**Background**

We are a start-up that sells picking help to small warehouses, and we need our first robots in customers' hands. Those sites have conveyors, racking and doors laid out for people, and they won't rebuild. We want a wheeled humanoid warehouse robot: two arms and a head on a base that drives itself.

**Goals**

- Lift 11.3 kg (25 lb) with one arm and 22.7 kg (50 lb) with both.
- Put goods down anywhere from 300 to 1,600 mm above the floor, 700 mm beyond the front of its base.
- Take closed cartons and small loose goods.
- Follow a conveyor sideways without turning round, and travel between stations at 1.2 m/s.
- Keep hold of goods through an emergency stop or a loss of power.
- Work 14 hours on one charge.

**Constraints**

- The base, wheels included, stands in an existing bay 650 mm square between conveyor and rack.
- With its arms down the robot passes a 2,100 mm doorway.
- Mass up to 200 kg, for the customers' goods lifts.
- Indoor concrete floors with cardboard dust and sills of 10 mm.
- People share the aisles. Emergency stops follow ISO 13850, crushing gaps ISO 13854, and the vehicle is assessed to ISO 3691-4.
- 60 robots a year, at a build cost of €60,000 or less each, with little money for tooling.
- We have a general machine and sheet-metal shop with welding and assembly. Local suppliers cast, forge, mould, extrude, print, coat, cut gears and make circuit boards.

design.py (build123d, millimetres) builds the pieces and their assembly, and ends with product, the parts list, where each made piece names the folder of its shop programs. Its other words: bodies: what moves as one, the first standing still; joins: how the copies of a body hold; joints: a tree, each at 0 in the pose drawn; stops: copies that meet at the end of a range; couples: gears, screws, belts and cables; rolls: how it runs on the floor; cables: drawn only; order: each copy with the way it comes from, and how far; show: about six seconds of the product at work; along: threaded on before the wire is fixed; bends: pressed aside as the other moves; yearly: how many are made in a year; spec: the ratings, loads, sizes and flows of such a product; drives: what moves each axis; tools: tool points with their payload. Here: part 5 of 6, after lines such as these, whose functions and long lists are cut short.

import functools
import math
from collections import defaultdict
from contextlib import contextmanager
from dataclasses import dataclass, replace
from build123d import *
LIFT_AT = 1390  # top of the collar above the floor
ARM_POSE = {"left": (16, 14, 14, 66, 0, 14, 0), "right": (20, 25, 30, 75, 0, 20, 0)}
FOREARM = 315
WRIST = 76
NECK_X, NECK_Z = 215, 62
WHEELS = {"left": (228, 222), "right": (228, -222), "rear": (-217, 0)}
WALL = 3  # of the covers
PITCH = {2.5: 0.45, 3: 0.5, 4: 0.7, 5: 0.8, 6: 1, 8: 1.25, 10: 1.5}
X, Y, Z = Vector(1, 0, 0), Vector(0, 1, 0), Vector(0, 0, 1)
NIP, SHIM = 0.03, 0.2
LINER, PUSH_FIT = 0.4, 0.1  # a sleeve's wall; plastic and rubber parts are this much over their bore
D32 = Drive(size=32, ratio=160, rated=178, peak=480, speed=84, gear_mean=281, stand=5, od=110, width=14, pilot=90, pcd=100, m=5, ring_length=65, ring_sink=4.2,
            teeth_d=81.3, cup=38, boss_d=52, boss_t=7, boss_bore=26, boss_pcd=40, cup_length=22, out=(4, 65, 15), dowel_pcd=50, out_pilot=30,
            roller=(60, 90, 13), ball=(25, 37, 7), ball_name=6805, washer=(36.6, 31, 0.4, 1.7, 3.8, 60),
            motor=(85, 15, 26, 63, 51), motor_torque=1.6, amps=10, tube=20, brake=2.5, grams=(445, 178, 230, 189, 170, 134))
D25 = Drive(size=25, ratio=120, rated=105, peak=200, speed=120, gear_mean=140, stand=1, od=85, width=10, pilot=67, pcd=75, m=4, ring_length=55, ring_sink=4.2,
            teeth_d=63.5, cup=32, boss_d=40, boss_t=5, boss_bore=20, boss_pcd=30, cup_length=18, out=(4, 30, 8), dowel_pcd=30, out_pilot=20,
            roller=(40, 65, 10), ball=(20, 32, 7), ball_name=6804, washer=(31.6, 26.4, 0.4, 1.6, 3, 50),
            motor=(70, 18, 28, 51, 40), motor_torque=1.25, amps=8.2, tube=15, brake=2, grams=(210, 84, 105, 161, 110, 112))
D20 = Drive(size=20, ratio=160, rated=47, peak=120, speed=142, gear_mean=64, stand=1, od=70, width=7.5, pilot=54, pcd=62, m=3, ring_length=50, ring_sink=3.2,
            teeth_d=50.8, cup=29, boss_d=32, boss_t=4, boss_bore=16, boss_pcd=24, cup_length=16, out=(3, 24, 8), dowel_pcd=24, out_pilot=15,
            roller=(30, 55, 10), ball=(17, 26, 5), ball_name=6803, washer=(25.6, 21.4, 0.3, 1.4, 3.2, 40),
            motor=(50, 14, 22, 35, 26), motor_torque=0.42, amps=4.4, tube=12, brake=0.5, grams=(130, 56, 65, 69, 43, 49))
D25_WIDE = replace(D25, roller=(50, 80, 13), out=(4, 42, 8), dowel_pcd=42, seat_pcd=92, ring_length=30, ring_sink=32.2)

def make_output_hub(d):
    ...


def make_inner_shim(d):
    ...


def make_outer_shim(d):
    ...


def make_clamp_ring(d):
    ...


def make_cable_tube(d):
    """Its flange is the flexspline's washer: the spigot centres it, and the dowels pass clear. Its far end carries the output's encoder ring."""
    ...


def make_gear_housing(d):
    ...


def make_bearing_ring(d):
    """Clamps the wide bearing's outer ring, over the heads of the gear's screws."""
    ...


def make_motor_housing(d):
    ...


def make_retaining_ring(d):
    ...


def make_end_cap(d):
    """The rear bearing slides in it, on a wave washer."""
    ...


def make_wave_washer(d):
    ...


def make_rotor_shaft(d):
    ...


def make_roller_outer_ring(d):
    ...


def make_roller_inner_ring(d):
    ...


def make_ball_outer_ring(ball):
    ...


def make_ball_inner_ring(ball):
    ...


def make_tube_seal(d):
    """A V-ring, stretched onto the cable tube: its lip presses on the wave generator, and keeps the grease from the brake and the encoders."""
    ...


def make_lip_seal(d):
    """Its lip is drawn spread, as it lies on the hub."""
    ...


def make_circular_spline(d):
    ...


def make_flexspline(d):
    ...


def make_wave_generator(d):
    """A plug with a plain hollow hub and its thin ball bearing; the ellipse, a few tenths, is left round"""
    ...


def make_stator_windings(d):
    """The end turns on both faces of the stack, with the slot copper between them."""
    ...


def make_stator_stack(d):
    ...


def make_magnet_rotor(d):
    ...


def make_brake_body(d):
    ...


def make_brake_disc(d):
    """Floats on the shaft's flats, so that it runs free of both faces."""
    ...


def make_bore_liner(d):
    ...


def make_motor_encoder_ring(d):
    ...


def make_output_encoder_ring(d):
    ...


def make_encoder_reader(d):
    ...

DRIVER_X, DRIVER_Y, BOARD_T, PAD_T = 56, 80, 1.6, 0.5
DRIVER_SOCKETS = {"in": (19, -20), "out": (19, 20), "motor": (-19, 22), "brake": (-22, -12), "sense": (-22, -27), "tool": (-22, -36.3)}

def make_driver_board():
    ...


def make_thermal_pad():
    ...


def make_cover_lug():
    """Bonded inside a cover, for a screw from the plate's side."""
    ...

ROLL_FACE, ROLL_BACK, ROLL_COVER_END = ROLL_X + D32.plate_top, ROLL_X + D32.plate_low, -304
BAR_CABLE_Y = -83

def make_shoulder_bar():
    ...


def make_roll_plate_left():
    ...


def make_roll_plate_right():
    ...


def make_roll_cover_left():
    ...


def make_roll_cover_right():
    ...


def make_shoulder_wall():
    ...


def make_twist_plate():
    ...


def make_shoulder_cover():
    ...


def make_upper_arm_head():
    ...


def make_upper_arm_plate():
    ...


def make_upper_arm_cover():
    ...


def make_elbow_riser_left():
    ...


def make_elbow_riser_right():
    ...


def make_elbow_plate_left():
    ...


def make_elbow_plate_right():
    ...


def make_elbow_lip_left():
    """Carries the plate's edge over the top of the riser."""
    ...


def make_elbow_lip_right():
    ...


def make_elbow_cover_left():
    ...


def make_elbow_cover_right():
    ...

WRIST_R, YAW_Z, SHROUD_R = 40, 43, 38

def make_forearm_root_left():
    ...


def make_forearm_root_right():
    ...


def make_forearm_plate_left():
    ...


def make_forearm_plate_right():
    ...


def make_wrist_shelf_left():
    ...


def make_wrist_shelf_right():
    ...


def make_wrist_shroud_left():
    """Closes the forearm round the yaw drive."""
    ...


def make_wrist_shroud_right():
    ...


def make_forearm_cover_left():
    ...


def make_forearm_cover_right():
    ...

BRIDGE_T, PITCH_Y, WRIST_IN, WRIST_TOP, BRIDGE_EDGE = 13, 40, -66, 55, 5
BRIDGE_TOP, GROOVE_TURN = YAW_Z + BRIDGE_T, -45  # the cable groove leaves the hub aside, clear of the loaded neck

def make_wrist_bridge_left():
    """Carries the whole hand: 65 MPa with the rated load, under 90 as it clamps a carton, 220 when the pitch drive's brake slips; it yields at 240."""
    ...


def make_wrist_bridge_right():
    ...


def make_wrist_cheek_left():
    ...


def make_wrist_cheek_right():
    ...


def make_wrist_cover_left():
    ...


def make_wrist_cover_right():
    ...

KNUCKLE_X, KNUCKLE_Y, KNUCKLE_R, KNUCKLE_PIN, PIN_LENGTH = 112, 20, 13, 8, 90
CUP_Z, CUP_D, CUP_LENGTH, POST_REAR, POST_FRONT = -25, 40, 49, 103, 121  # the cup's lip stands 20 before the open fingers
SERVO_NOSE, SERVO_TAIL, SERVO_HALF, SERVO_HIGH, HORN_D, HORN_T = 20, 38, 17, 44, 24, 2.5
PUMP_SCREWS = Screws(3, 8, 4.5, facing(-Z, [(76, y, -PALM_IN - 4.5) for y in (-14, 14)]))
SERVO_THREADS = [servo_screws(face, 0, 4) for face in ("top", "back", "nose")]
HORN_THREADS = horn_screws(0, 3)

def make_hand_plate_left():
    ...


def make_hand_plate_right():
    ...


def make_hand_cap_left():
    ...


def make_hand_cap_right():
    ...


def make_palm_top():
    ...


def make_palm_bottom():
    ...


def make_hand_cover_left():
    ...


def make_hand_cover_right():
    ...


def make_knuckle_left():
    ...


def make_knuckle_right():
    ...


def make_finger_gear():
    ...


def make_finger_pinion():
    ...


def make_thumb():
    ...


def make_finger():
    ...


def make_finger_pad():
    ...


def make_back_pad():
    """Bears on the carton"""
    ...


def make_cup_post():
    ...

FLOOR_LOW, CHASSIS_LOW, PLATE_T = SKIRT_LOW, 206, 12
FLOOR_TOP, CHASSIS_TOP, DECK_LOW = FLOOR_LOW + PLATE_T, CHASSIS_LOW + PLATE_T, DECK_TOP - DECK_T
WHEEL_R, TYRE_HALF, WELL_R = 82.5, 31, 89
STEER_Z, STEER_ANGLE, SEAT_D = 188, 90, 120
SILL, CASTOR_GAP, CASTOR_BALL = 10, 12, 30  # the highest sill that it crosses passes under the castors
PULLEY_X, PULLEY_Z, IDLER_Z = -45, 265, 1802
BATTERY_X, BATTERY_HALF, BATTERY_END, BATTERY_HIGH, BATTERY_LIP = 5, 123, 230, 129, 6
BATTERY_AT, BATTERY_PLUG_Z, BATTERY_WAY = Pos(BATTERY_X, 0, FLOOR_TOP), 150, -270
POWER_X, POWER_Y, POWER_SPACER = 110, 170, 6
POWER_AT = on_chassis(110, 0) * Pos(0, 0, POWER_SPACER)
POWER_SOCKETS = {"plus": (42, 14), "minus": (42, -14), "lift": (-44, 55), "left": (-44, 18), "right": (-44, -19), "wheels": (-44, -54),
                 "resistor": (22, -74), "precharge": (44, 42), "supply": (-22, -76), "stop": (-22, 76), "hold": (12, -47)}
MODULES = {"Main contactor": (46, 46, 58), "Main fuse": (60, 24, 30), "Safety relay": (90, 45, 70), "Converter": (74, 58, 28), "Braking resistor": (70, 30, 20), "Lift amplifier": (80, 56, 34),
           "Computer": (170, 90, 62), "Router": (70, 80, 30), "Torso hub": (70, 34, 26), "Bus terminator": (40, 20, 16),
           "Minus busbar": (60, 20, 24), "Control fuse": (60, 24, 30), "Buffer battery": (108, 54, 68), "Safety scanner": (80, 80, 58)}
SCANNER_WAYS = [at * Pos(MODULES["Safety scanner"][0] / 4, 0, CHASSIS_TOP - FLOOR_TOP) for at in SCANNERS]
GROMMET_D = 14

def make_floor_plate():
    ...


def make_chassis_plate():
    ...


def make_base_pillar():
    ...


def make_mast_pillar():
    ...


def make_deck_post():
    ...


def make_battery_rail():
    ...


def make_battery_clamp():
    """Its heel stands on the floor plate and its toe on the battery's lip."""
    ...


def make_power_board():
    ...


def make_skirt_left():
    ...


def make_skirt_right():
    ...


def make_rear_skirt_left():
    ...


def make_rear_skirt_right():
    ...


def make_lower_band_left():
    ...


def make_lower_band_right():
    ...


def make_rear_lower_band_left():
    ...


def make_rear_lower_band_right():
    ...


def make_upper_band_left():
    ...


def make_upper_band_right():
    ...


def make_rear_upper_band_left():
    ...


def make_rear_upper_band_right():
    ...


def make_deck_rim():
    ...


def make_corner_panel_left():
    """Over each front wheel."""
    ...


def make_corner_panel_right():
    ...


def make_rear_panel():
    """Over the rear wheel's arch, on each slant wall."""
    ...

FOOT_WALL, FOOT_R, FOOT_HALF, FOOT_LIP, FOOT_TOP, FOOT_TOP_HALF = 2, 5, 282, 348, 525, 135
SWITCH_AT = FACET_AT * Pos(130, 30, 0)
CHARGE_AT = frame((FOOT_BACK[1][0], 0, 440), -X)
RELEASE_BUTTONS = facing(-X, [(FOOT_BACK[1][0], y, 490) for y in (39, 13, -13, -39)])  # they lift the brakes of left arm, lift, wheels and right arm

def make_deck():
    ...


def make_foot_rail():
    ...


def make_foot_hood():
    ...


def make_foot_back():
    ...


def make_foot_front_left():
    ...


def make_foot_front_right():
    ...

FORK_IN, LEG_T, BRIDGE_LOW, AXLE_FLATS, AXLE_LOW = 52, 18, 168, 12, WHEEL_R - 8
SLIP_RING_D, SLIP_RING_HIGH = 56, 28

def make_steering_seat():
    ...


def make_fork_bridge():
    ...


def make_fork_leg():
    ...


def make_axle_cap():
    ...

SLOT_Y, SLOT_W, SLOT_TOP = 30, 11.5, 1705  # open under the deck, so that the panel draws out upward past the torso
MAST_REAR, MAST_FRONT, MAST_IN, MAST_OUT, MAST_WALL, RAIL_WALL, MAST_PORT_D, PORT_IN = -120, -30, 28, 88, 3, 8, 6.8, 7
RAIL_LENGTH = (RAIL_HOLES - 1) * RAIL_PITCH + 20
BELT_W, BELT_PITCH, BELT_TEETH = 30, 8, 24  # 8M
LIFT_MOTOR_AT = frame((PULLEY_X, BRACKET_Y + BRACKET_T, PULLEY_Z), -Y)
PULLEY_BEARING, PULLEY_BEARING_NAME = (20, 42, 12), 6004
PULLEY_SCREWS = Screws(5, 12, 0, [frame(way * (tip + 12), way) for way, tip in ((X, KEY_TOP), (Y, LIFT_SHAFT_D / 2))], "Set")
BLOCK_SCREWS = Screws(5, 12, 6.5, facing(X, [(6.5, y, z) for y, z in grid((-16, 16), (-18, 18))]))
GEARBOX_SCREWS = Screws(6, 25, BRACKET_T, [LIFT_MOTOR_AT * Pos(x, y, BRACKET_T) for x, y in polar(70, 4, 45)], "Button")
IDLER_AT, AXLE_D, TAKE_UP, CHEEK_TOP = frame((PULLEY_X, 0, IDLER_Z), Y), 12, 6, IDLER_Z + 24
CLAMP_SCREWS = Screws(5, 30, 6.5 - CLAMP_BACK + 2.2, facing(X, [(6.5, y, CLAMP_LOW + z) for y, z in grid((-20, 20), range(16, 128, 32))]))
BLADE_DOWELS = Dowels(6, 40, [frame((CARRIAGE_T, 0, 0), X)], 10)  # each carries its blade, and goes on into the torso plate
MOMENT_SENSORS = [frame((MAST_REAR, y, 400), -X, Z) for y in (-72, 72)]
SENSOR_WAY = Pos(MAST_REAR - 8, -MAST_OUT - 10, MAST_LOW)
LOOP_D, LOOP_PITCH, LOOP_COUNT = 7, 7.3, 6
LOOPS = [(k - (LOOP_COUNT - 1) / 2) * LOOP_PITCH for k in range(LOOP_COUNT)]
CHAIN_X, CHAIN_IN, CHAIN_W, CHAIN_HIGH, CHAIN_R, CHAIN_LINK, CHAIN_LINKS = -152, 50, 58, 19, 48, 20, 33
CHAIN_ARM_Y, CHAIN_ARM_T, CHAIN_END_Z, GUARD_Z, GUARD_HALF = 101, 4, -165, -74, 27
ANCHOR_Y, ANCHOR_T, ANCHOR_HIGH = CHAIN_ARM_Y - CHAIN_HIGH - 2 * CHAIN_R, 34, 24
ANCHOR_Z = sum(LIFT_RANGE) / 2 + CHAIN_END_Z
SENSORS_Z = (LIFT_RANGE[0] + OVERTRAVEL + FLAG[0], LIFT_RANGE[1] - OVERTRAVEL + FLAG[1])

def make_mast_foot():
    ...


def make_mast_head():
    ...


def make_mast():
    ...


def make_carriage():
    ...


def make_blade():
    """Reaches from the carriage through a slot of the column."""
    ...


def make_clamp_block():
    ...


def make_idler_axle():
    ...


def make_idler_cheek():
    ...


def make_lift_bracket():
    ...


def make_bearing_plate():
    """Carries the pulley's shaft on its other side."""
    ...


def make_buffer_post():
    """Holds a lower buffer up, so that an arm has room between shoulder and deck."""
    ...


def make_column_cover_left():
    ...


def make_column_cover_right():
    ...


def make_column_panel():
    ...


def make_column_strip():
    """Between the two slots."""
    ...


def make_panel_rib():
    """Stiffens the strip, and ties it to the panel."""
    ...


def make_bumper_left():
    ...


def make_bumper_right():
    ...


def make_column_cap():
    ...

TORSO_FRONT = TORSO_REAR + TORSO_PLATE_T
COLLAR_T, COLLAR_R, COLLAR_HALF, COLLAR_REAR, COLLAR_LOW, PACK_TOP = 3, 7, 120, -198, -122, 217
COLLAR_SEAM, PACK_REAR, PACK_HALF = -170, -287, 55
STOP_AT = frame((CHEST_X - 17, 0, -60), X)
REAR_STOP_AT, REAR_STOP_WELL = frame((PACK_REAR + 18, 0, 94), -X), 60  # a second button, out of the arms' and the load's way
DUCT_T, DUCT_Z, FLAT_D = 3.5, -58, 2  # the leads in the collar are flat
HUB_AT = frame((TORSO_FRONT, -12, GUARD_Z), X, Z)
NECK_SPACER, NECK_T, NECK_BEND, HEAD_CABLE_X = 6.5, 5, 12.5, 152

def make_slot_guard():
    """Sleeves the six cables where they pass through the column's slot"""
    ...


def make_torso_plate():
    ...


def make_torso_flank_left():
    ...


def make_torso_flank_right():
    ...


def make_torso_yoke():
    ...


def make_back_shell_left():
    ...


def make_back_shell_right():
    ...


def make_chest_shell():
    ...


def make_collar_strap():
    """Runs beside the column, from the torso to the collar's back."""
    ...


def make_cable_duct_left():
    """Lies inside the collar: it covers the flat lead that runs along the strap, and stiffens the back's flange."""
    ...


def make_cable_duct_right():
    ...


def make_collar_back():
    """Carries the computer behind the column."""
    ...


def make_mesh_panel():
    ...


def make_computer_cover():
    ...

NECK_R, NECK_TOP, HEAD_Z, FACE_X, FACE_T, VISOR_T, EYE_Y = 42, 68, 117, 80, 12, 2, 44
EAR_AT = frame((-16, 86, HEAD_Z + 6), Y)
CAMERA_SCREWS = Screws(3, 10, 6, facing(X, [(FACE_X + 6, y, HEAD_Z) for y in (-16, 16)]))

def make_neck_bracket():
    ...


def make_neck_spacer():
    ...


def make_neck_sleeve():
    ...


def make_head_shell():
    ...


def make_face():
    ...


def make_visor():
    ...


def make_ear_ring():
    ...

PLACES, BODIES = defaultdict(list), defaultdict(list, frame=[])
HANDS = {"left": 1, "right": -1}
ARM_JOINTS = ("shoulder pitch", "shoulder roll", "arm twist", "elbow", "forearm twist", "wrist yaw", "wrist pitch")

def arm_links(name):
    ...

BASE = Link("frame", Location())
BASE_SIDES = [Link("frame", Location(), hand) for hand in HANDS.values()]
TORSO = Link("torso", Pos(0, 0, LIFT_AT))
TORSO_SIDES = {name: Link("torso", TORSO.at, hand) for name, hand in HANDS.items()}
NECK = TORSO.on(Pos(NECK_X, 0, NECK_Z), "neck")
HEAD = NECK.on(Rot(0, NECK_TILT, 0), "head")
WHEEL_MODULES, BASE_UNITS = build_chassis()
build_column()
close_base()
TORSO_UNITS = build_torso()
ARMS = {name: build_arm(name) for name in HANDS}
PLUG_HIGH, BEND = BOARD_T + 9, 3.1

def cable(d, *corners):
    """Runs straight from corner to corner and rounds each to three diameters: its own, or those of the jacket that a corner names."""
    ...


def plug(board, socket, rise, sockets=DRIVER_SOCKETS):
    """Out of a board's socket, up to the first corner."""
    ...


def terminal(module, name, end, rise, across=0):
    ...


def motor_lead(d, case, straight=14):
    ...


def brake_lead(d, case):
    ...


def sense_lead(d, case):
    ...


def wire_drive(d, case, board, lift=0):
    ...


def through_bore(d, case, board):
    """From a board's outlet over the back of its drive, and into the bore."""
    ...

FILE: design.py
def wire_arm(name):
    bracket, shoulder, upper, elbow, forearm, wrist, palm = arm_links(name)
    drives, boards = [TORSO_UNITS[f"{name} drive"], *ARMS[name][0]], [TORSO_UNITS[f"{name} board"], *ARMS[name][1]]
    sizes = (D32, D32, D25_WIDE, D25, D20)
    for d, case, board in zip(sizes, drives, boards):
        wire_drive(d, case, board)
    ways = (bracket.by((0, BAR_CABLE_Y, 0), (ROLL_BACK - 40, BAR_CABLE_Y, 0), (ROLL_BACK - 50, -62, -70)), shoulder.by((-140, 0, 0)), upper.by((0, 0, -170)), elbow.by((0, -108, 0)), forearm.by((135, 0, 0)))
    for k, (way, rise) in enumerate(zip(ways, (50, 52, 48, 50, 44))):
        cable(6 if k < 4 else 5, *through_bore(sizes[k], drives[k], boards[k]), *way, *reversed(plug(boards[k + 1], "in", rise)))
    yaw, pitch = boards[5:]
    cable(5, *plug(yaw, "out", 62), *reversed(plug(pitch, "in", 62)))
    cable(4, *plug(yaw, "motor", 44), *motor_lead(D20, drives[5], 30))
    cable(2.5, *plug(yaw, "sense", 30), *forearm.by((246, -11 * forearm.hand, -44)), *sense_lead(D20, drives[5]))
    cable(2, *plug(yaw, "brake", 36), *forearm.by((240, -8, YAW_Z + D20.cap_low - 6)), *brake_lead(D20, drives[5]))
    under, up, lead, behind = YAW_Z + D20.end - 4.3, FOREARM + 1.6, PITCH_Y + D20.lead.position.Z, PITCH_Y + D20.end
    # The pitch drive's motor, brake and encoder leads share one jacket through the yaw drive, and fan out at both ends; so do the hand's leads.
    fan, hand_fan, elbow_fan = forearm.by((237, 9, -40)), forearm.by((238, 8.5, -34.5)), wrist.by((51, lead, 43.3))
    to_drive = [(*corner, 4) for corner in (*forearm.by((246, 4, -43), (270, 1.7, under), (up, 1.7, under), (up, 1.7, -20)),
                                            *wrist.by((-1.4, 1.4, 10), (-1.4, 1.4, BRIDGE_TOP - 3), (18, -18, BRIDGE_TOP - 3), (45, -10, YAW_Z + 5)))]
    to_hand = [(*corner, 3) for corner in (*forearm.by((248, -3, -40), (270, -1.9, under), (up, -1.9, under), (up, -1.9, -20)),
                                           *wrist.by((1.4, -1.4, 10), (1, -1, BRIDGE_TOP - 6.8), (18, -18, BRIDGE_TOP - 6.8), (54, -4, YAW_Z + 4), (57, behind - 4.9, 43), (WRIST, behind - 4.9, 0), (WRIST, -20, 0)),
                                           *palm.by((0, PITCH_Y + 6, 0), (25, PITCH_Y + 6, 0), (69, PITCH_Y + 6, -28), (69, 22, -28)))]
    cable(4, *plug(pitch, "motor", 74), *forearm.by((228, 14, -37)), *to_drive, *elbow_fan, motor_lead(D20, drives[6])[1])
    cable(2, *plug(pitch, "sense", 66), *fan, *to_drive, *elbow_fan, *wrist.by((50, behind - 2, 44)), *drives[6].by((D20.body_d / 2 + 6, 11, D20.end - 2), (D20.body_d / 2 - 3, 11, D20.end - 2)))
    cable(1.5, *plug(pitch, "brake", 70), *fan, *to_drive, *elbow_fan, *brake_lead(D20, drives[6]))
    cable(3, *plug(pitch, "out", 80), *forearm.by((228, 20, -29)), *to_hand)
    cable(1.5, *plug(pitch, "tool", 62), *hand_fan, *to_hand)
    cable(2.5, *palm.by((78, -22, -30), (78, -34, -30), (78, -34, -8), (78, KNUCKLE_Y - SERVO_TAIL, -8)))

def wire_base():
    unit, power, high = BASE_UNITS, BASE_UNITS["power"], 315 - CHASSIS_TOP
    box = lambda name, end, rise, across=0: terminal(unit[name], name, end, rise, across)
    outlet = lambda socket, rise: plug(power, socket, rise, POWER_SOCKETS)
    first, second = (functools.partial(terminal, contactor, "Main contactor") for contactor in unit["contactors"])
    pole = lambda x, z: BASE.by((x, -BATTERY_END - 14, BATTERY_PLUG_Z), (x, BATTERY_WAY, BATTERY_PLUG_Z), (x, BATTERY_WAY, z))
    cable(8, *pole(BATTERY_X - 8, 285), *reversed(box("Main fuse", -1, 285 - CHASSIS_TOP)))
    cable(8, *pole(BATTERY_X + 8, 274), *reversed(box("Minus busbar", -1, 274 - CHASSIS_TOP)))
    cable(8, *box("Minus busbar", 1, 56), *reversed(outlet("minus", 50)))
    cable(8, *box("Main fuse", 1, 85), *reversed(first(-1, 85)))
    cable(8, *first(1, 85), *reversed(second(-1, 85)))
    cable(8, *second(1, 85), *reversed(outlet("plus", 79)))
    cable(3, *first(1, 72, 4), *reversed(outlet("precharge", 66)))
    cable(4, *box("Main fuse", 1, 95, 4), *reversed(box("Converter", 1, 95)))
    cable(4, *box("Minus busbar", 1, 80, -4), *reversed(box("Converter", 1, 80, -4)))
    for across in (0, 5):
        cable(5, *box("Converter", -1, 48, across), *reversed(box("Control fuse", 1, 48, across)))
    cable(5, *box("Control fuse", -1, 96, 4), *BASE.by((40, -175, 314)), *reversed(first(-1, 96, -4)))
    cable(5, *first(1, 96, -4), *reversed(second(-1, 96, -4)))
    cable(5, *second(1, 96, -4), *reversed(outlet("supply", 90)))
    for d, across, along in ((3, -4, -5), (5, 0, 5)):
        pins = {"supply": (POWER_SOCKETS["supply"][0] + along, POWER_SOCKETS["supply"][1])}
        cable(d, *box("Control fuse", -1, 80 + along, across), *BASE.by((40, -180, CHASSIS_TOP + 80 + along)), *reversed(plug(power, "supply", 74 + along, pins)))
    cable(4, *box("Control fuse", 1, 84, -5), *reversed(box("Safety relay", -1, 84, -4)))
    cable(4, *box("Control fuse", 1, 78, -5), *BASE.by((-108, -150, CHASSIS_TOP + 78)), *reversed(box("Buffer battery", -1, 78)))
    cable(4, *box("Buffer battery", 1, 77), *BASE.by((20, -112, CHASSIS_TOP + 77)), *reversed(outlet("hold", 66)))
    for scanner, way, detour in zip(unit["scanners"], SCANNER_WAYS, ([(45, -128, 312)], [(-176, 60, 304), (-182, -118, 304)], [])):
        top = detour[0][2] if detour else 304
        cable(5, *terminal(scanner, "Safety scanner", 1, top - FLOOR_TOP), *BASE.by(*detour), *reversed(box("Safety relay", 1 if way.position.X > 0 else -1, top - CHASSIS_TOP)))
    for contactor, across in ((first, -4), (second, 0)):
        cable(3, *box("Safety relay", 1, 88, across), *BASE.by((20, -130 + across, 306)), *reversed(contactor(-1, 88, 4)))
    cable(6, *box("Safety relay", 1, 100, 4), *BASE.by((40, -122, 318)), *reversed(outlet("stop", 94)))
    cable(4, *outlet("resistor", 54), *reversed(box("Braking resistor", 1, 60)))
    cable(7, *outlet("lift", 64), *reversed(box("Lift amplifier", -1, 70)))
    cable(7, *box("Lift amplifier", 1, 70), *BASE.by((PULLEY_X + 35, 210, CHASSIS_TOP + 70)))
    cable(4, *box("Lift amplifier", 1, 82, 4), *BASE.by((25, 245, 290), (PULLEY_X + 35, 245, 290)))
    chain = ("right wheel", "right steering", "rear steering", "rear wheel", "left steering", "left wheel")
    detours = ([], [], BASE.by((-20, -175, 315)), BASE.by((-255, -60, 315), (-255, 60, 315)), BASE.by((-60, 175, 315)), [])
    for start, detour, name in zip([outlet("wheels", high - POWER_SPACER), *(plug(unit[name], "out", high) for name in chain)], detours, chain):
        cable(6, *start, *detour, *reversed(plug(unit[name], "in", high)))
    cable(6, *plug(unit[chain[-1]], "out", 55), *reversed(box("Bus terminator", 1, 55)))
    for name, (case, fork) in WHEEL_MODULES.items():
        wire_drive(D25, case, unit[f"{name} steering"], CHASSIS_TOP - CHASSIS_LOW)
        ring_z, toward = STEER_Z - D25.end + 9, Vector(unit[f"{name} wheel"].point((*DRIVER_SOCKETS["motor"], 0))[:2]) - Vector(WHEELS[name])
        side_in = Vector(*WHEELS[name], ring_z) + toward.normalized() * (SLIP_RING_D / 2)
        cable(5, *plug(unit[f"{name} wheel"], "motor", ring_z - CHASSIS_TOP - PAD_T), *BASE.by(side_in))
        cable(2.5, *plug(unit[f"{name} wheel"], "sense", ring_z - 4 - CHASSIS_TOP - PAD_T), *BASE.by(side_in - Z * 4))
        cable(2, *plug(unit[f"{name} wheel"], "brake", ring_z + 4 - CHASSIS_TOP - PAD_T), *BASE.by(side_in + Z * 4))
        cable(5, *fork.by((0, 0, STEER_Z - D25.end + 5), (0, 0, BRIDGE_LOW + 3), (0, FORK_IN - 5, BRIDGE_LOW + 3), (0, FORK_IN - 5, WHEEL_R + 11)))
    cable(3, *BASE.on(SWITCH_AT).by((0, 0, -20), (0, 0, -45)), *BASE.by((-70, 150, 420), (-215, 150, 380), (-215, -60, 350), (-205, -60, 306), (-150, -150, 306)), *reversed(box("Converter", -1, 92, -4)))
    for s, block_name in ((1, "Main fuse"), (-1, "Minus busbar")):
        y = 3 * s
        cable(5, *BASE.on(CHARGE_AT).by((y, 0, -28), (y, 0, -60)), *BASE.by((-210, y - 78, 345), (-208, y - 82, 298), (-165, y - 124, 298), (20, y - 124, 298)), *reversed(box(block_name, -1, 80, 4 * s)))
    for at in RELEASE_BUTTONS:  # their leads share one sleeve
        cable(3, *BASE.on(at).by((0, 0, -24), (0, 0, -70)), *BASE.by((-200, -70, 400), (-196, -90, 303), (-165, -116, 303), (30, -116, 303)), *reversed(outlet("hold", 76)))
    way_x, way_y, _ = SENSOR_WAY.position
    to_relay = lambda x, y: [*BASE.by((way_x + x, way_y + y, 296)), *reversed(box("Safety relay", -1, 80, 4))]
    for x, z in zip((1.6, -1.6), SENSORS_Z):
        cable(3, *BASE.by((-76, -MAST_OUT - 4, z), (way_x + x, way_y - 1.6, z)), *to_relay(x, -1.6))
    for x, drop, at in zip((-1.6, 1.6), (40, 48), MOMENT_SENSORS):
        cable(3, *BASE.on(at).by((-25, 0, 4), (-drop, 0, 4)), *BASE.by((way_x + x, way_y + 1.6, at.position.Z - drop - 5)), *to_relay(x, 1.6))


def chain_loop(x):
    """From the drag chain's fixed end down, round and up to its moving end."""
    fixed, moving, y = ANCHOR_Z - CHAIN_LINK, CHAIN_END_Z - CHAIN_LINK, ANCHOR_Y + CHAIN_HIGH / 2
    low = (fixed + moving + LIFT_AT - CHAIN_LINKS * CHAIN_LINK + math.pi * CHAIN_R) / 2 - CHAIN_R
    bend = (CHAIN_R - 0.5) / BEND
    return [*BASE.by((x, y, fixed)), (*BASE.by((x, y, low))[0], bend), (*TORSO.by((x, y + 2 * CHAIN_R, low - LIFT_AT))[0], bend), *TORSO.by((x, y + 2 * CHAIN_R, moving))]


def wire_lift():
    """Three cables from each of the power board's two plugs for the torso. In the drag chain they bend to 7 diameters."""
    rise_y, run_y, over, behind = ANCHOR_Y - ANCHOR_T - LOOP_D / 2, CHAIN_ARM_Y - LOOP_D / 2, ANCHOR_Z + ANCHOR_HIGH + 24, -LOOP_D / 2 - 1
    hub_x, hub_y = TORSO_FRONT + 22, HUB_AT.position.Y + MODULES["Torso hub"][1] / 2
    for k, across in enumerate(LOOPS):
        x, low, z = CHAIN_X + across, 276 + across, GUARD_Z - across
        plug_x, plug_y = POWER_SOCKETS["right" if across < 0 else "left"]
        cable(LOOP_D, *plug(BASE_UNITS["power"], "torso", low - POWER_AT.position.Z, {"torso": (plug_x, plug_y + (k % 3 - 1) * LOOP_PITCH)}),
              *BASE.by((15, rise_y, low), (x, rise_y, low), (x, rise_y, over), (x, ANCHOR_Y + CHAIN_HIGH / 2, over)), *chain_loop(x),
              *TORSO.by((x, CHAIN_ARM_Y - CHAIN_HIGH / 2, CHAIN_END_Z + ANCHOR_HIGH), (x, run_y, z), (behind, run_y, z), (behind, SLOT_Y, z), (hub_x, SLOT_Y, z), (hub_x, hub_y, z)))
    for k in range(4):  # the chain's links are drawn as four strands
        cable(CHAIN_W / 4, *chain_loop(CHAIN_X + (k - 1.5) * CHAIN_W / 4))


def wire_torso():
    hub = lambda end, rise, across=0: terminal(TORSO_UNITS["Torso hub"], "Torso hub", end, rise, across)
    ducted, behind, beside, over = COLLAR_HALF - COLLAR_T - 1.15, COLLAR_REAR + COLLAR_T + 1.5, PACK_HALF - WALL - 3.5, REAR_STOP_AT.position.Z
    for name, half in TORSO_SIDES.items():
        cable(6, *hub(-1, 42, -3.5 * half.hand), *reversed(plug(TORSO_UNITS[f"{name} board"], "in", 50)))
        to_collar = [*hub(1, 36, -4 * half.hand), *half.by((88, 70, DUCT_Z))]
        in_collar = half.by((60, 70, DUCT_Z), (37, 70, DUCT_Z), (37, ducted, DUCT_Z), (behind, ducted, DUCT_Z), (behind, beside, DUCT_Z), (-215, beside, DUCT_Z), (-215, beside, over))
        cable(4, *to_collar, in_collar[0])
        cable(FLAT_D, *in_collar, *half.by((-215, 32, over), (-215, 32, 75)))
        if name == "right":  # this flat lead also carries the rear button's contacts
            cable(FLAT_D, *((*corner, 4) for corner in to_collar), *in_collar[1:], *TORSO.by((-215, 0, over)), *TORSO.on(REAR_STOP_AT).by((0, 0, -32)))
    cable(4, *TORSO.by((-215, 20, 75), (-215, 20, 113)))
    cable(3, *hub(-1, 70, 0), *TORSO.by((150, 0, -60), (STOP_AT.position.X - 32, 0, -60)))
    cable(3, *hub(1, 70, 0), *TORSO.by((150, 0, -30), (NECK_X - SERVO_TAIL, 0, -30)))
    cable(2.5, *TORSO.by((NECK_X - SERVO_TAIL, 0, -14), (HEAD_CABLE_X + 3, 0, -14), (HEAD_CABLE_X + 3, 0, 30)), *NECK.by((-35, 8, -35), (-SERVO_HALF, 0, -35)))
    # The cameras' two leads make a free loop behind the neck.
    for y in (-2.3, 2.3):
        cable(4, *HEAD.by((FACE_X - 28, y, HEAD_Z - 8), (-105, y, HEAD_Z - 8)), *TORSO.by((130, 3 * y, 175), (HEAD_CABLE_X - 2, y, 110), (HEAD_CABLE_X - 2, y, -20), (100, -70, -25 + y), (85, -70, DUCT_Z), (60, -70, DUCT_Z)))
    for s in (1, -1):
        cable(2.5, *HEAD.by((FACE_X - 28, s * 30, HEAD_Z + 6), (EAR_AT.position.X, s * 30, HEAD_Z + 6), (EAR_AT.position.X, s * (EAR_AT.position.Y - 22), HEAD_Z + 6)))


wire_base()
wire_lift()
wire_torso()
for arm in HANDS:
    wire_arm(arm)


def made(material, finish, *names):
    return {name: {"folder": name.lower().replace(" ", "_"), "material": material, "finish": finish} for name in names}


def pair(*names):
    return [f"{name} {hand}" for name in names for hand in HANDS]


def bought(what, finish, material, grams, *screws):
    threads = [thread for each in screws for thread in each.threads()]
    return {"bought": what, "finish": finish, "material": material, "grams": grams, **({"threads": threads} if threads else {})}


def front_pieces(d):
    """What depends on the output bearing's size."""
    roller = "crossed roller bearing {} x {} x {}".format(*d.roller)
    rings = [round(7.8e-3 * math.pi / 4 * d.roller[2] * abs(edge ** 2 - (sum(d.roller[:2]) / 2) ** 2)) for edge in d.roller[:2]]
    return {f"Roller outer ring {d.name}": bought(roller, "steel", "bearing steel 100Cr6", rings[1]), f"Roller inner ring {d.name}": bought(roller, "steel", "bearing steel 100Cr6", rings[0]),
            f"Bore liner {d.name}": bought(f"polyamide sleeve {d.tube - 2} x {LINER}", "white plastic", "PA6", d.size // 10),
            f"Lip seal {d.name}": bought(f"shaft seal {d.flange_d} x {d.seal_d} x 4", "black rubber", "rubber NBR", 4),
            **{f"{which} shim {d.name}": bought(f"shim ring {inner} x {outer} x {SHIM}, from a graded set", "steel", "spring steel", round(7.8e-3 * math.pi / 4 * SHIM * (outer ** 2 - inner ** 2), 1))
               for which, inner, outer in (("Inner", d.roller[0], d.flange_d), ("Outer", d.seal_d, d.roller[1]))},
            **made(ALUMINIUM, "aluminium", f"Gear housing {d.name}"), **made(HARD_ALUMINIUM, "aluminium", f"Output hub {d.name}", f"Clamp ring {d.name}")}


def drive_pieces(d):
    spline, cup, wave, stack, windings, rotor = d.grams
    gear = f"strain wave reducer, high-torque cup set size {d.size}, ratio {d.ratio}, {d.gear_mean} N m mean torque, hollow wave generator, two dowel holes"
    motor = f"frameless motor {d.motor[0]} x {d.motor[1]}, 48 V {d.amps} A, {d.motor_torque} N m, with thermistor"
    brake = f"spring-applied brake 24 V 6 W, {d.brake} N m"
    pieces = {
        "Circular spline": bought(gear, "steel", "ductile iron", spline), "Flexspline": bought(gear, "steel", "alloy steel 42CrMo4", cup), "Wave generator": bought(gear, "steel", "bearing steel 100Cr6", wave),
        "Stator stack": bought(motor, "steel", "electrical steel M270-35A", stack), "Stator windings": bought(motor, "copper", "copper", windings),
        "Magnet rotor": bought(motor, "nickel", "steel C45", rotor),
        "Ball outer ring": {"bought": f"BEARING {d.ball_name}"}, "Ball inner ring": {"bought": f"BEARING {d.ball_name}"},
        "Wave washer": bought("wave spring washer {} x {} x {}, pressed to {} from {}, {} N".format(*d.washer), "blackened steel", "spring steel", d.size / 40),
        "Retaining ring": {**bought(f"single-turn flat wire retaining ring for a bore of {d.ball[1]}, light series", "blackened steel", "spring steel", 1), "flexible": True},
        "Tube seal": bought(f"V-ring seal {d.tube}", "black rubber", "rubber NBR", 1),
        "Motor encoder ring": bought(f"magnetic encoder ring, bore {d.ball[0]}", "blackened steel", "stainless steel 430", 9),
        "Output encoder ring": bought(f"magnetic encoder ring, bore {d.tube}", "blackened steel", "stainless steel 430", 4),
        "Encoder reader": bought(f"dual-ring absolute encoder reader {d.body_d}, 5 V, BiSS", "black plastic", "FR4", 16),
        "Brake body": bought(brake, "zinc steel", "mild steel S235", 6 * d.size + 50), "Brake disc": bought(brake, "dark grey plastic", "phenolic laminate", 22)}
    return {**{f"{name} {d.size}": entry for name, entry in pieces.items()}, **front_pieces(d),
            **made(ALUMINIUM, "aluminium", f"Motor housing {d.size}", f"End cap {d.size}"), **made(HARD_ALUMINIUM, "aluminium", f"Cable tube {d.size}", f"Rotor shaft {d.size}")}


def screw_pieces():
    standards = {"Cap screw": "ISO4762", "Button screw": "ISO7380", "Set screw": "ISO4026", "Tapping screw": "TAPPING", "Dowel": "ISO2338", "Clinch nut": "CLINCH"}
    hardened = {dowels.name for d in (D32, D25, D20) for dowels in (d.dowels, d.cup_dowels)} | {BLADE_DOWELS.name}
    return {name: {"bought": f"{'hardened_dowel_pin' if name in hardened else standard} {name.split()[-1]}"} for name in PLACES for kind, standard in standards.items() if name.startswith(kind)}


ALUMINIUM, HARD_ALUMINIUM, SHEET = "aluminium 6061-T6", "aluminium 7075-T6", "aluminium 5052-H32"
WHITE, PURPLE, BLACK = "white paint", "#6f58a8 paint", "black paint"
SERVO_NAME = "bus servo 24 V 2 A, 9 N m stall, with absolute encoder and switchable terminator"
HUB_MOTOR = "geared hub servo motor 6.5 inch with tyre and encoder, 48 V 8 A 350 W, 15 N m, and a spring-applied brake of 6 N m at the wheel"
LIFT_MOTOR = "servo motor 48 V 20 A 750 W with 4.5 N m brake, multi-turn encoder and 15:1 planetary gearbox with long shaft"
SLIP_RING = "flanged slip ring, 3 x 25 A and 8 x 2 A"
IDLER = f"toothed idler 8M-{BELT_W}, {BELT_TEETH} teeth, on ball bearings, bore {AXLE_D}"
RAIL = f"profile rail 20 x {RAIL_LENGTH} with two blocks"
PIECES = {
    **made("ABS", "white plastic", "Shoulder cover", "Upper arm cover", *pair("Roll cover", "Elbow cover"), "Column cap"),
    **made("PA12", WHITE, *pair("Forearm cover", "Hand cap", "Back shell", "Bumper"), "Chest shell", "Computer cover", "Head shell", "Face"),
    **made("PA12", "white plastic", "Cover lug", "Slot guard", "Cable clamp"),
    **made("PA12", BLACK, *pair("Wrist shroud", "Wrist cover", "Hand cover"), "Neck sleeve"),
    **made("PA12", PURPLE, *pair("Elbow lip"), "Ear ring"),
    **made(ALUMINIUM, PURPLE, "Shoulder bar", "Twist plate", "Upper arm plate", *pair("Roll plate", "Elbow plate", "Elbow riser", "Forearm plate"), "Fork bridge", "Fork leg", "Axle cap"),
    **made(ALUMINIUM, BLACK, *pair("Wrist shelf", "Wrist bridge", "Wrist cheek", "Hand plate", "Knuckle"), "Palm top", "Palm bottom", "Cup post", "Blade"),
    **made(ALUMINIUM, "aluminium", "Shoulder wall", "Upper arm head", *pair("Forearm root", "Torso flank"), "Torso plate", "Torso yoke", "Carriage", "Clamp block", "Mast foot", "Mast head",
           "Idler cheek", "Lift bracket", "Foot rail", "Steering seat", "Base pillar", "Mast pillar", "Deck post", "Buffer post", "Neck spacer",
           "Bearing ring", "Bearing plate", "Battery rail", "Battery clamp", *pair("Cable duct"), "Chain anchor", "Chassis plate", "Floor plate"),
    **made(HARD_ALUMINIUM, "aluminium", "Finger gear", "Finger pinion", "Idler axle"),
    **made(SHEET, WHITE, "Mesh panel", *pair("Skirt", "Rear skirt", "Corner panel", "Column cover", "Foot front"), "Foot hood", "Foot back", "Rear panel", "Column panel", "Column strip", "Collar back", "Collar strap", "Deck", "Thumb"),
    **made(SHEET, PURPLE, *pair("Lower band", "Rear lower band", "Upper band", "Rear upper band"), "Deck rim"),
    **made(SHEET, BLACK, "Finger", "Neck bracket"),
    **made(SHEET, "aluminium", "Chain arm"),
    **made("aluminium 6063-T6", BLACK, "Mast"),
    **made("aluminium 6063-T6", "aluminium", "Panel rib"),
    **made("acrylic", "black plastic", "Visor"),
    **made("rubber NR", "black rubber", "Finger pad", "Back pad"),
    **made("silicone", "grey rubber", "Thermal pad"),
    **made("FR4", "green plastic", "Driver board", "Power board"),
    **drive_pieces(D32), **drive_pieces(D25), **drive_pieces(D20), **front_pieces(D25_WIDE), **screw_pieces(),
    **{f"Ball {which} ring {PULLEY_BEARING_NAME}": {"bought": f"BEARING {PULLEY_BEARING_NAME}"} for which in ("outer", "inner")},
    "Board spacer": bought(f"spacer 3.2 x 6 x {POWER_SPACER}", "nickel", "brass", 1),
    "Servo case": bought(SERVO_NAME, "black plastic", ALUMINIUM, 150, *SERVO_THREADS), "Servo horn": bought(SERVO_NAME, "aluminium", ALUMINIUM, 10, HORN_THREADS),
    "Knuckle pin": {"bought": f"ISO2338 {KNUCKLE_PIN}x{PIN_LENGTH}"}, "Knuckle bush": bought("flanged plain bush 8 x 10 x 8", "dark grey plastic", "acetal (POM)", 0.5),
    "Suction cup": {**bought(f"bellows vacuum cup {CUP_D}, 2.5 folds, M8, 42 N", "black rubber", "rubber NBR", 18), "threads": [{"male": True, "d": 8, "pitch": PITCH[8], "from": [0, 0, 0], "to": [0, 0, -7]}]},
    "Vacuum pump": bought("diaphragm vacuum pump 24 V 3 W with intake filter, release valve and self-holding control: one pulse starts it, another lets go", "black plastic", "PA6", 45, PUMP_SCREWS),
    "Hub motor stator": bought(HUB_MOTOR, "steel", "steel C45", 2100), "Hub motor rotor": bought(HUB_MOTOR, BLACK, "aluminium A380", 1000), "Tyre": bought(HUB_MOTOR, "black rubber", "rubber", 500),
    "Slip ring case": bought(SLIP_RING, "black plastic", "PA6", 110), "Slip ring rotor": bought(SLIP_RING, "black plastic", "PA6", 25),
    "Steering liner": bought(f"polyamide sleeve {D25.tube - 2} x {LINER}", "white plastic", "PA6", 2), "Grommet": bought(f"sleeve grommet {GROMMET_D}", "black rubber", "rubber EPDM", 1),
    "Chain end": bought(f"end bracket with its half of a drag chain: {CHAIN_IN} wide inside, radius {CHAIN_R}, {CHAIN_LINKS} links", "black plastic", "PA6", 130),
    **dict.fromkeys(pair("Slot brush"), {**bought("strip brush with self-adhesive back and stiff nylon bristles", "black plastic", "PA6", 70), "flexible": True}),
    "Safety scanner": bought("safety laser scanner 24 V 4 W, 275 degrees, protective field 3 m, 70 ms, with switched field sets", "black plastic", ALUMINIUM, 700),
    "Moment sensor": bought("bonded strain transducer 24 V with amplifier, 4-20 mA, compensated for aluminium", "aluminium", ALUMINIUM, 25),
    "Minus busbar": bought("covered busbar 100 A with four studs", "black plastic", "PA6", 70),
    "Control fuse": bought("fuse block 32 V with minus bar and fuses of 15 A, 5 A, 5 A and 3 A", "black plastic", "PA6", 60),
    "Buffer battery": bought("DC buffer module 24 V with LiFePO4 battery 2.5 Ah, charger, protection, thermistor and a 5 A output fuse", "dark grey plastic", "PC", 800),
    "Release button": {**bought("recessed push button 16, momentary, 24 V 3 A", "stainless steel", "stainless steel 304", 14),
                       "threads": [{"male": True, "d": 16, "pitch": 1, "from": [0, 0, 0], "to": [0, 0, -12]}]},
    "Castor": bought(f"ball transfer unit {CASTOR_BALL}, flanged, rigid, 2500 N", "blackened steel", "mild steel S235", 300),
    "Battery": bought("LiFePO4 battery 51.2 V 63 Ah 100 A with protection, thermistors, handle and service plug", "dark grey paint", "mild steel S235", 26000),
    "Main contactor": bought("two-pole contactor 100 A with mirror contact, coil 24 V", "black plastic", "PA6", 300), "Main fuse": bought("fuse block 80 V with fuses of 80 A, 30 A and 15 A", "black plastic", "PA6", 60),
    "Safety relay": bought("configurable two-channel safety relay 24 V 5 W with scanner, analogue and CANopen Safety inputs, outputs limited to 2 A and feedback input", "yellow plastic", "PA6", 300),
    "Converter": bought("DC-DC converter 48 V to 24 V 20 A with remote switch input", "aluminium", ALUMINIUM, 300),
    "Braking resistor": bought("braking resistor 5 ohm 100 W", "aluminium", ALUMINIUM, 110), "Computer": bought("robot computer 24 V 60 W with five terminated CAN ports, camera inputs and fan", "dark grey paint", ALUMINIUM, 1300),
    "Lift amplifier": bought("amplifier 48 V 25 A, 60 A peak, with brake output, terminator, a relay that shorts the windings, and inputs for quick stop, safe torque off and brake release", "aluminium", ALUMINIUM, 260),
    "Bus terminator": bought("CAN terminator 120 ohm", "black plastic", "PA6", 12),
    "Router": bought("Wi-Fi router 24 V 6 W", "dark grey paint", ALUMINIUM, 180), "Torso hub": bought("feed-through terminal block 60 V 40 A", "black plastic", "PA6", 70),
    "Lift motor": bought(LIFT_MOTOR, BLACK, "aluminium A380", 5000, GEARBOX_SCREWS.moved(LIFT_MOTOR_AT.inverse())), "Lift motor shaft": bought(LIFT_MOTOR, "steel", "steel C45", 250),
    "Lift rail": bought(RAIL, "steel", "bearing steel 100Cr6", 3100), "Rail block": bought(RAIL, "steel", "bearing steel 100Cr6", 300, BLOCK_SCREWS),
    "Lift belt": bought(f"steel-cord timing belt 8M-{BELT_W}", "black rubber", "rubber", 620), "Drive pulley": bought(f"timing pulley 8M-{BELT_W}, {BELT_TEETH} teeth, finished bore 20 F7 with keyway and two tapped holes", "steel", "steel C45", 650, PULLEY_SCREWS),
    "Idler pulley": bought(IDLER, "aluminium", ALUMINIUM, 260), "Idler sleeve": bought(IDLER, "steel", "steel C45", 80),
    "Belt clamp": bought(f"clamping plate for timing belt 8M-{BELT_W}", "aluminium", ALUMINIUM, 170, CLAMP_SCREWS),
    "Lift buffer": {**bought("rubber buffer 25 with M8 stud", "black rubber", "rubber", 25), "threads": [{"male": True, "d": 8, "pitch": PITCH[8], "from": [0, 0, 0], "to": [0, 0, -10]}]},
    "Limit sensor": bought("inductive proximity sensor 24 V, factor 1: 4 mm on aluminium too", "black plastic", "PBT-GF30", 12),
    "Handle": bought("sprung chest handle 118", "stainless steel", "stainless steel 304", 170), "Handle grip": bought("sprung chest handle 118", "black rubber", "rubber", 20),
    "Handle nut": {"bought": "ISO4032 M4"}, "Power switch": bought("rocker switch 24 V 6 A", "black plastic", "PA6", 8),
    "Charge socket": {**bought("panel charging socket 60 V 25 A", "black plastic", "PA6", 25), "threads": [{"male": True, "d": 24, "pitch": 1.5, "from": [0, 0, 0], "to": [0, 0, -27]}]},
    "Socket nut": {**bought("panel nut M24x1.5", "black plastic", "PA6", 2), "threads": [{"male": False, "d": 24, "pitch": 1.5, "from": [0, 0, -FOOT_WALL], "to": [0, 0, -FOOT_WALL - 4]}]},
    "Stop button": {**bought("emergency stop 16, twist release, two normally closed contacts 24 V 3 A", "red plastic", "PC", 22),
                    "threads": [{"male": True, "d": 16, "pitch": 1, "from": [0, 0, 0], "to": [0, 0, -12]}]},
    "Stop nut": {**bought("panel nut M16x1", "black plastic", "PA6", 1), "threads": [{"male": False, "d": 16, "pitch": 1, "from": [0, 0, -WALL], "to": [0, 0, -WALL - 4]}]},
    "Stereo camera": bought("stereo camera 5 V 2 W", "black plastic", ALUMINIUM, 160, CAMERA_SCREWS), "Side camera": bought("fisheye camera 5 V 1 W", "black plastic", ALUMINIUM, 18),
}


def both_arms(**moves):
    """The same move of both arms, to angles counted from the hanging arm."""
    angles = {joint.replace("_", " "): angle for joint, angle in moves.items()}
    return {f"{name} {joint}": angle - (ARM_POSE[name][ARM_JOINTS.index(joint)] if joint in ARM_JOINTS else 0) for name in HANDS for joint, angle in angles.items()}


def placed(name, piece):
    return [place * piece for place in PLACES[name]]


if __name__ == "__main__":
    assembly = Compound(children=[
        *placed("Shoulder cover", make_shoulder_cover()),  # Shoulder cover
        *placed("Upper arm cover", make_upper_arm_cover()),  # Upper arm cover
        *placed("Roll cover left", make_roll_cover_left()),  # Roll cover left
        *placed("Roll cover right", make_roll_cover_right()),  # Roll cover right
        *placed("Elbow cover left", make_elbow_cover_left()),  # Elbow cover left
        *placed("Elbow cover right", make_elbow_cover_right()),  # Elbow cover right
        *placed("Column cap", make_column_cap()),  # Column cap
        *placed("Forearm cover left", make_forearm_cover_left()),  # Forearm cover left
        *placed("Forearm cover right", make_forearm_cover_right()),  # Forearm cover right
        *placed("Hand cap left", make_hand_cap_left()),  # Hand cap left
        *placed("Hand cap right", make_hand_cap_right()),  # Hand cap right
        *placed("Back shell left", make_back_shell_left()),  # Back shell left
        *placed("Back shell right", make_back_shell_right()),  # Back shell right
        *placed("Bumper left", make_bumper_left()),  # Bumper left
        *placed("Bumper right", make_bumper_right()),  # Bumper right
        *placed("Chest shell", make_chest_shell()),  # Chest shell
        *placed("Computer cover", make_computer_cover()),  # Computer cover
        *placed("Head shell", make_head_shell()),  # Head shell
        *placed("Face", make_face()),  # Face
        *placed("Cover lug", make_cover_lug()),  # Cover lug
        *placed("Slot guard", make_slot_guard()),  # Slot guard
        *placed("Wrist shroud left", make_wrist_shroud_left()),  # Wrist shroud left
        *placed("Wrist shroud right", make_wrist_shroud_right()),  # Wrist shroud right
        *placed("Wrist cover left", make_wrist_cover_left()),  # Wrist cover left
        *placed("Wrist cover right", make_wrist_cover_right()),  # Wrist cover right
        *placed("Hand cover left", make_hand_cover_left()),  # Hand cover left
        *placed("Hand cover right", make_hand_cover_right()),  # Hand cover right
        *placed("Neck sleeve", make_neck_sleeve()),  # Neck sleeve
        *placed("Elbow lip left", make_elbow_lip_left()),  # Elbow lip left
        *placed("Elbow lip right", make_elbow_lip_right()),  # Elbow lip right
        *placed("Ear ring", make_ear_ring()),  # Ear ring
        *placed("Shoulder bar", make_shoulder_bar()),  # Shoulder bar
        *placed("Twist plate", make_twist_plate()),  # Twist plate
        *placed("Upper arm plate", make_upper_arm_plate()),  # Upper arm plate
        *placed("Roll plate left", make_roll_plate_left()),  # Roll plate left
        *placed("Roll plate right", make_roll_plate_right()),  # Roll plate right
        *placed("Elbow plate left", make_elbow_plate_left()),  # Elbow plate left
        *placed("Elbow plate right", make_elbow_plate_right()),  # Elbow plate right
        *placed("Elbow riser left", make_elbow_riser_left()),  # Elbow riser left
        *placed("Elbow riser right", make_elbow_riser_right()),  # Elbow riser right
        *placed("Forearm plate left", make_forearm_plate_left()),  # Forearm plate left
        *placed("Forearm plate right", make_forearm_plate_right()),  # Forearm plate right
        *placed("Fork bridge", make_fork_bridge()),  # Fork bridge
        *placed("Fork leg", make_fork_leg()),  # Fork leg
        *placed("Axle cap", make_axle_cap()),  # Axle cap
        *placed("Wrist shelf left", make_wrist_shelf_left()),  # Wrist shelf left
        *placed("Wrist shelf right", make_wrist_shelf_right()),  # Wrist shelf right
        *placed("Wrist bridge left", make_wrist_bridge_left()),  # Wrist bridge left
        *placed("Wrist bridge right", make_wrist_bridge_right()),  # Wrist bridge right
        *placed("Wrist cheek left", make_wrist_cheek_left()),  # Wrist cheek left
        *placed("Wrist cheek right", make_wrist_cheek_right()),  # Wrist cheek right
        *placed("Hand plate left", make_hand_plate_left()),  # Hand plate left
        *placed("Hand plate right", make_hand_plate_right()),  # Hand plate right
        *placed("Knuckle left", make_knuckle_left()),  # Knuckle left
        *placed("Knuckle right", make_knuckle_right()),  # Knuckle right
        *placed("Palm top", make_palm_top()),  # Palm top
        *placed("Palm bottom", make_palm_bottom()),  # Palm bottom
        *placed("Cup post", make_cup_post()),  # Cup post
        *placed("Blade", make_blade()),  # Blade
        *placed("Shoulder wall", make_shoulder_wall()),  # Shoulder wall
        *placed("Upper arm head", make_upper_arm_head()),  # Upper arm head
        *placed("Forearm root left", make_forearm_root_left()),  # Forearm root left
        *placed("Forearm root right", make_forearm_root_right()),  # Forearm root right
        *placed("Torso flank left", make_torso_flank_left()),  # Torso flank left
        *placed("Torso flank right", make_torso_flank_right()),  # Torso flank right
        *placed("Torso plate", make_torso_plate()),  # Torso plate
        *placed("Torso yoke", make_torso_yoke()),  # Torso yoke
        *placed("Carriage", make_carriage()),  # Carriage
        *placed("Clamp block", make_clamp_block()),  # Clamp block
        *placed("Mast foot", make_mast_foot()),  # Mast foot
        *placed("Mast head", make_mast_head()),  # Mast head
        *placed("Idler cheek", make_idler_cheek()),  # Idler cheek
        *placed("Lift bracket", make_lift_bracket()),  # Lift bracket
        *placed("Foot rail", make_foot_rail()),  # Foot rail
        *placed("Steering seat", make_steering_seat()),  # Steering seat
        *placed("Base pillar", make_base_pillar()),  # Base pillar
        *placed("Mast pillar", make_mast_pillar()),  # Mast pillar
        *placed("Deck post", make_deck_post()),  # Deck post
        *placed("Buffer post", make_buffer_post()),  # Buffer post
        *placed("Neck spacer", make_neck_spacer()),  # Neck spacer
        *placed("Bearing ring", make_bearing_ring(D25_WIDE)),  # Bearing ring
        *placed("Bearing plate", make_bearing_plate()),  # Bearing plate
        *placed("Battery rail", make_battery_rail()),  # Battery rail
        *placed("Battery clamp", make_battery_clamp()),  # Battery clamp
        *placed("Cable duct left", make_cable_duct_left()),  # Cable duct left
        *placed("Cable duct right", make_cable_duct_right()),  # Cable duct right
        *placed("Finger gear", make_finger_gear()),  # Finger gear
        *placed("Finger pinion", make_finger_pinion()),  # Finger pinion
        *placed("Idler axle", make_idler_axle()),  # Idler axle
        *placed("Skirt left", make_skirt_left()),  # Skirt left
        *placed("Skirt right", make_skirt_right()),  # Skirt right
        *placed("Rear skirt left", make_rear_skirt_left()),  # Rear skirt left
        *placed("Rear skirt right", make_rear_skirt_right()),  # Rear skirt right
        *placed("Corner panel left", make_corner_panel_left()),  # Corner panel left
        *placed("Corner panel right", make_corner_panel_right()),  # Corner panel right
        *placed("Column cover left", make_column_cover_left()),  # Column cover left
        *placed("Column cover right", make_column_cover_right()),  # Column cover right
        *placed("Foot front left", make_foot_front_left()),  # Foot front left

        *placed("Foot front right", make_foot_front_right()),  # Foot front right
        *placed("Foot hood", make_foot_hood()),  # Foot hood
        *placed("Foot back", make_foot_back()),  # Foot back
        *placed("Rear panel", make_rear_panel()),  # Rear panel
        *placed("Mesh panel", make_mesh_panel()),  # Mesh panel
        *placed("Column panel", make_column_panel()),  # Column panel
        *placed("Column strip", make_column_strip()),  # Column strip
        *placed("Collar back", make_collar_back()),  # Collar back
        *placed("Collar strap", make_collar_strap()),  # Collar strap
        *placed("Deck", make_deck()),  # Deck
        *placed("Thumb", make_thumb()),  # Thumb
        *placed("Lower band left", make_lower_band_left()),  # Lower band left
        *placed("Lower band right", make_lower_band_right()),  # Lower band right
        *placed("Rear lower band left", make_rear_lower_band_left()),  # Rear lower band left
        *placed("Rear lower band right", make_rear_lower_band_right()),  # Rear lower band right
        *placed("Upper band left", make_upper_band_left()),  # Upper band left
        *placed("Upper band right", make_upper_band_right()),  # Upper band right
        *placed("Rear upper band left", make_rear_upper_band_left()),  # Rear upper band left
        *placed("Rear upper band right", make_rear_upper_band_right()),  # Rear upper band right
        *placed("Deck rim", make_deck_rim()),  # Deck rim
        *placed("Finger", make_finger()),  # Finger
        *placed("Neck bracket", make_neck_bracket()),  # Neck bracket
        *placed("Floor plate", make_floor_plate()),  # Floor plate
        *placed("Chassis plate", make_chassis_plate()),  # Chassis plate
        *placed("Mast", make_mast()),  # Mast
        *placed("Panel rib", make_panel_rib()),  # Panel rib
        *placed("Visor", make_visor()),  # Visor
        *placed("Finger pad", make_finger_pad()),  # Finger pad
        *placed("Back pad", make_back_pad()),  # Back pad
        *placed("Thermal pad", make_thermal_pad()),  # Thermal pad
        *placed("Driver board", make_driver_board()),  # Driver board
        *placed("Power board", make_power_board()),  # Power board
        *placed("Circular spline 32", make_circular_spline(D32)),  # Circular spline 32
        *placed("Flexspline 32", make_flexspline(D32)),  # Flexspline 32
        *placed("Wave generator 32", make_wave_generator(D32)),  # Wave generator 32
        *placed("Stator stack 32", make_stator_stack(D32)),  # Stator stack 32
        *placed("Stator windings 32", make_stator_windings(D32)),  # Stator windings 32
        *placed("Magnet rotor 32", make_magnet_rotor(D32)),  # Magnet rotor 32
        *placed("Ball outer ring 32", make_ball_outer_ring(D32.ball)),  # Ball outer ring 32
        *placed("Ball inner ring 32", make_ball_inner_ring(D32.ball)),  # Ball inner ring 32
        *placed("Wave washer 32", make_wave_washer(D32)),  # Wave washer 32
        *placed("Tube seal 32", make_tube_seal(D32)),  # Tube seal 32
        *placed("Motor encoder ring 32", make_motor_encoder_ring(D32)),  # Motor encoder ring 32
        *placed("Output encoder ring 32", make_output_encoder_ring(D32)),  # Output encoder ring 32
        *placed("Encoder reader 32", make_encoder_reader(D32)),  # Encoder reader 32
        *placed("Brake body 32", make_brake_body(D32)),  # Brake body 32
        *placed("Brake disc 32", make_brake_disc(D32)),  # Brake disc 32
        *placed("Roller outer ring 32", make_roller_outer_ring(D32)),  # Roller outer ring 32
        *placed("Roller inner ring 32", make_roller_inner_ring(D32)),  # Roller inner ring 32
        *placed("Bore liner 32", make_bore_liner(D32)),  # Bore liner 32
        *placed("Lip seal 32", make_lip_seal(D32)),  # Lip seal 32
        *placed("Inner shim 32", make_inner_shim(D32)),  # Inner shim 32
        *placed("Outer shim 32", make_outer_shim(D32)),  # Outer shim 32
        *placed("Retaining ring 32", make_retaining_ring(D32)),  # Retaining ring 32
        *placed("Gear housing 32", make_gear_housing(D32)),  # Gear housing 32
        *placed("Output hub 32", make_output_hub(D32)),  # Output hub 32
        *placed("Clamp ring 32", make_clamp_ring(D32)),  # Clamp ring 32
        *placed("Motor housing 32", make_motor_housing(D32)),  # Motor housing 32
        *placed("End cap 32", make_end_cap(D32)),  # End cap 32
        *placed("Cable tube 32", make_cable_tube(D32)),  # Cable tube 32
        *placed("Rotor shaft 32", make_rotor_shaft(D32)),  # Rotor shaft 32
        *placed("Circular spline 25", make_circular_spline(D25)),  # Circular spline 25
        *placed("Flexspline 25", make_flexspline(D25)),  # Flexspline 25
        *placed("Wave generator 25", make_wave_generator(D25)),  # Wave generator 25
        *placed("Stator stack 25", make_stator_stack(D25)),  # Stator stack 25
        *placed("Stator windings 25", make_stator_windings(D25)),  # Stator windings 25
        *placed("Magnet rotor 25", make_magnet_rotor(D25)),  # Magnet rotor 25
        *placed("Ball outer ring 25", make_ball_outer_ring(D25.ball)),  # Ball outer ring 25
        *placed("Ball inner ring 25", make_ball_inner_ring(D25.ball)),  # Ball inner ring 25
        *placed("Wave washer 25", make_wave_washer(D25)),  # Wave washer 25
        *placed("Tube seal 25", make_tube_seal(D25)),  # Tube seal 25
        *placed("Motor encoder ring 25", make_motor_encoder_ring(D25)),  # Motor encoder ring 25
        *placed("Output encoder ring 25", make_output_encoder_ring(D25)),  # Output encoder ring 25
        *placed("Encoder reader 25", make_encoder_reader(D25)),  # Encoder reader 25
        *placed("Brake body 25", make_brake_body(D25)),  # Brake body 25
        *placed("Brake disc 25", make_brake_disc(D25)),  # Brake disc 25
        *placed("Roller outer ring 25", make_roller_outer_ring(D25)),  # Roller outer ring 25
        *placed("Roller inner ring 25", make_roller_inner_ring(D25)),  # Roller inner ring 25
        *placed("Bore liner 25", make_bore_liner(D25)),  # Bore liner 25
        *placed("Lip seal 25", make_lip_seal(D25)),  # Lip seal 25
        *placed("Inner shim 25", make_inner_shim(D25)),  # Inner shim 25
        *placed("Outer shim 25", make_outer_shim(D25)),  # Outer shim 25
        *placed("Retaining ring 25", make_retaining_ring(D25)),  # Retaining ring 25
        *placed("Gear housing 25", make_gear_housing(D25)),  # Gear housing 25
        *placed("Output hub 25", make_output_hub(D25)),  # Output hub 25
        *placed("Clamp ring 25", make_clamp_ring(D25)),  # Clamp ring 25
        *placed("Motor housing 25", make_motor_housing(D25)),  # Motor housing 25
        *placed("End cap 25", make_end_cap(D25)),  # End cap 25
        *placed("Cable tube 25", make_cable_tube(D25)),  # Cable tube 25
        *placed("Rotor shaft 25", make_rotor_shaft(D25)),  # Rotor shaft 25
        *placed("Circular spline 20", make_circular_spline(D20)),  # Circular spline 20
        *placed("Flexspline 20", make_flexspline(D20)),  # Flexspline 20
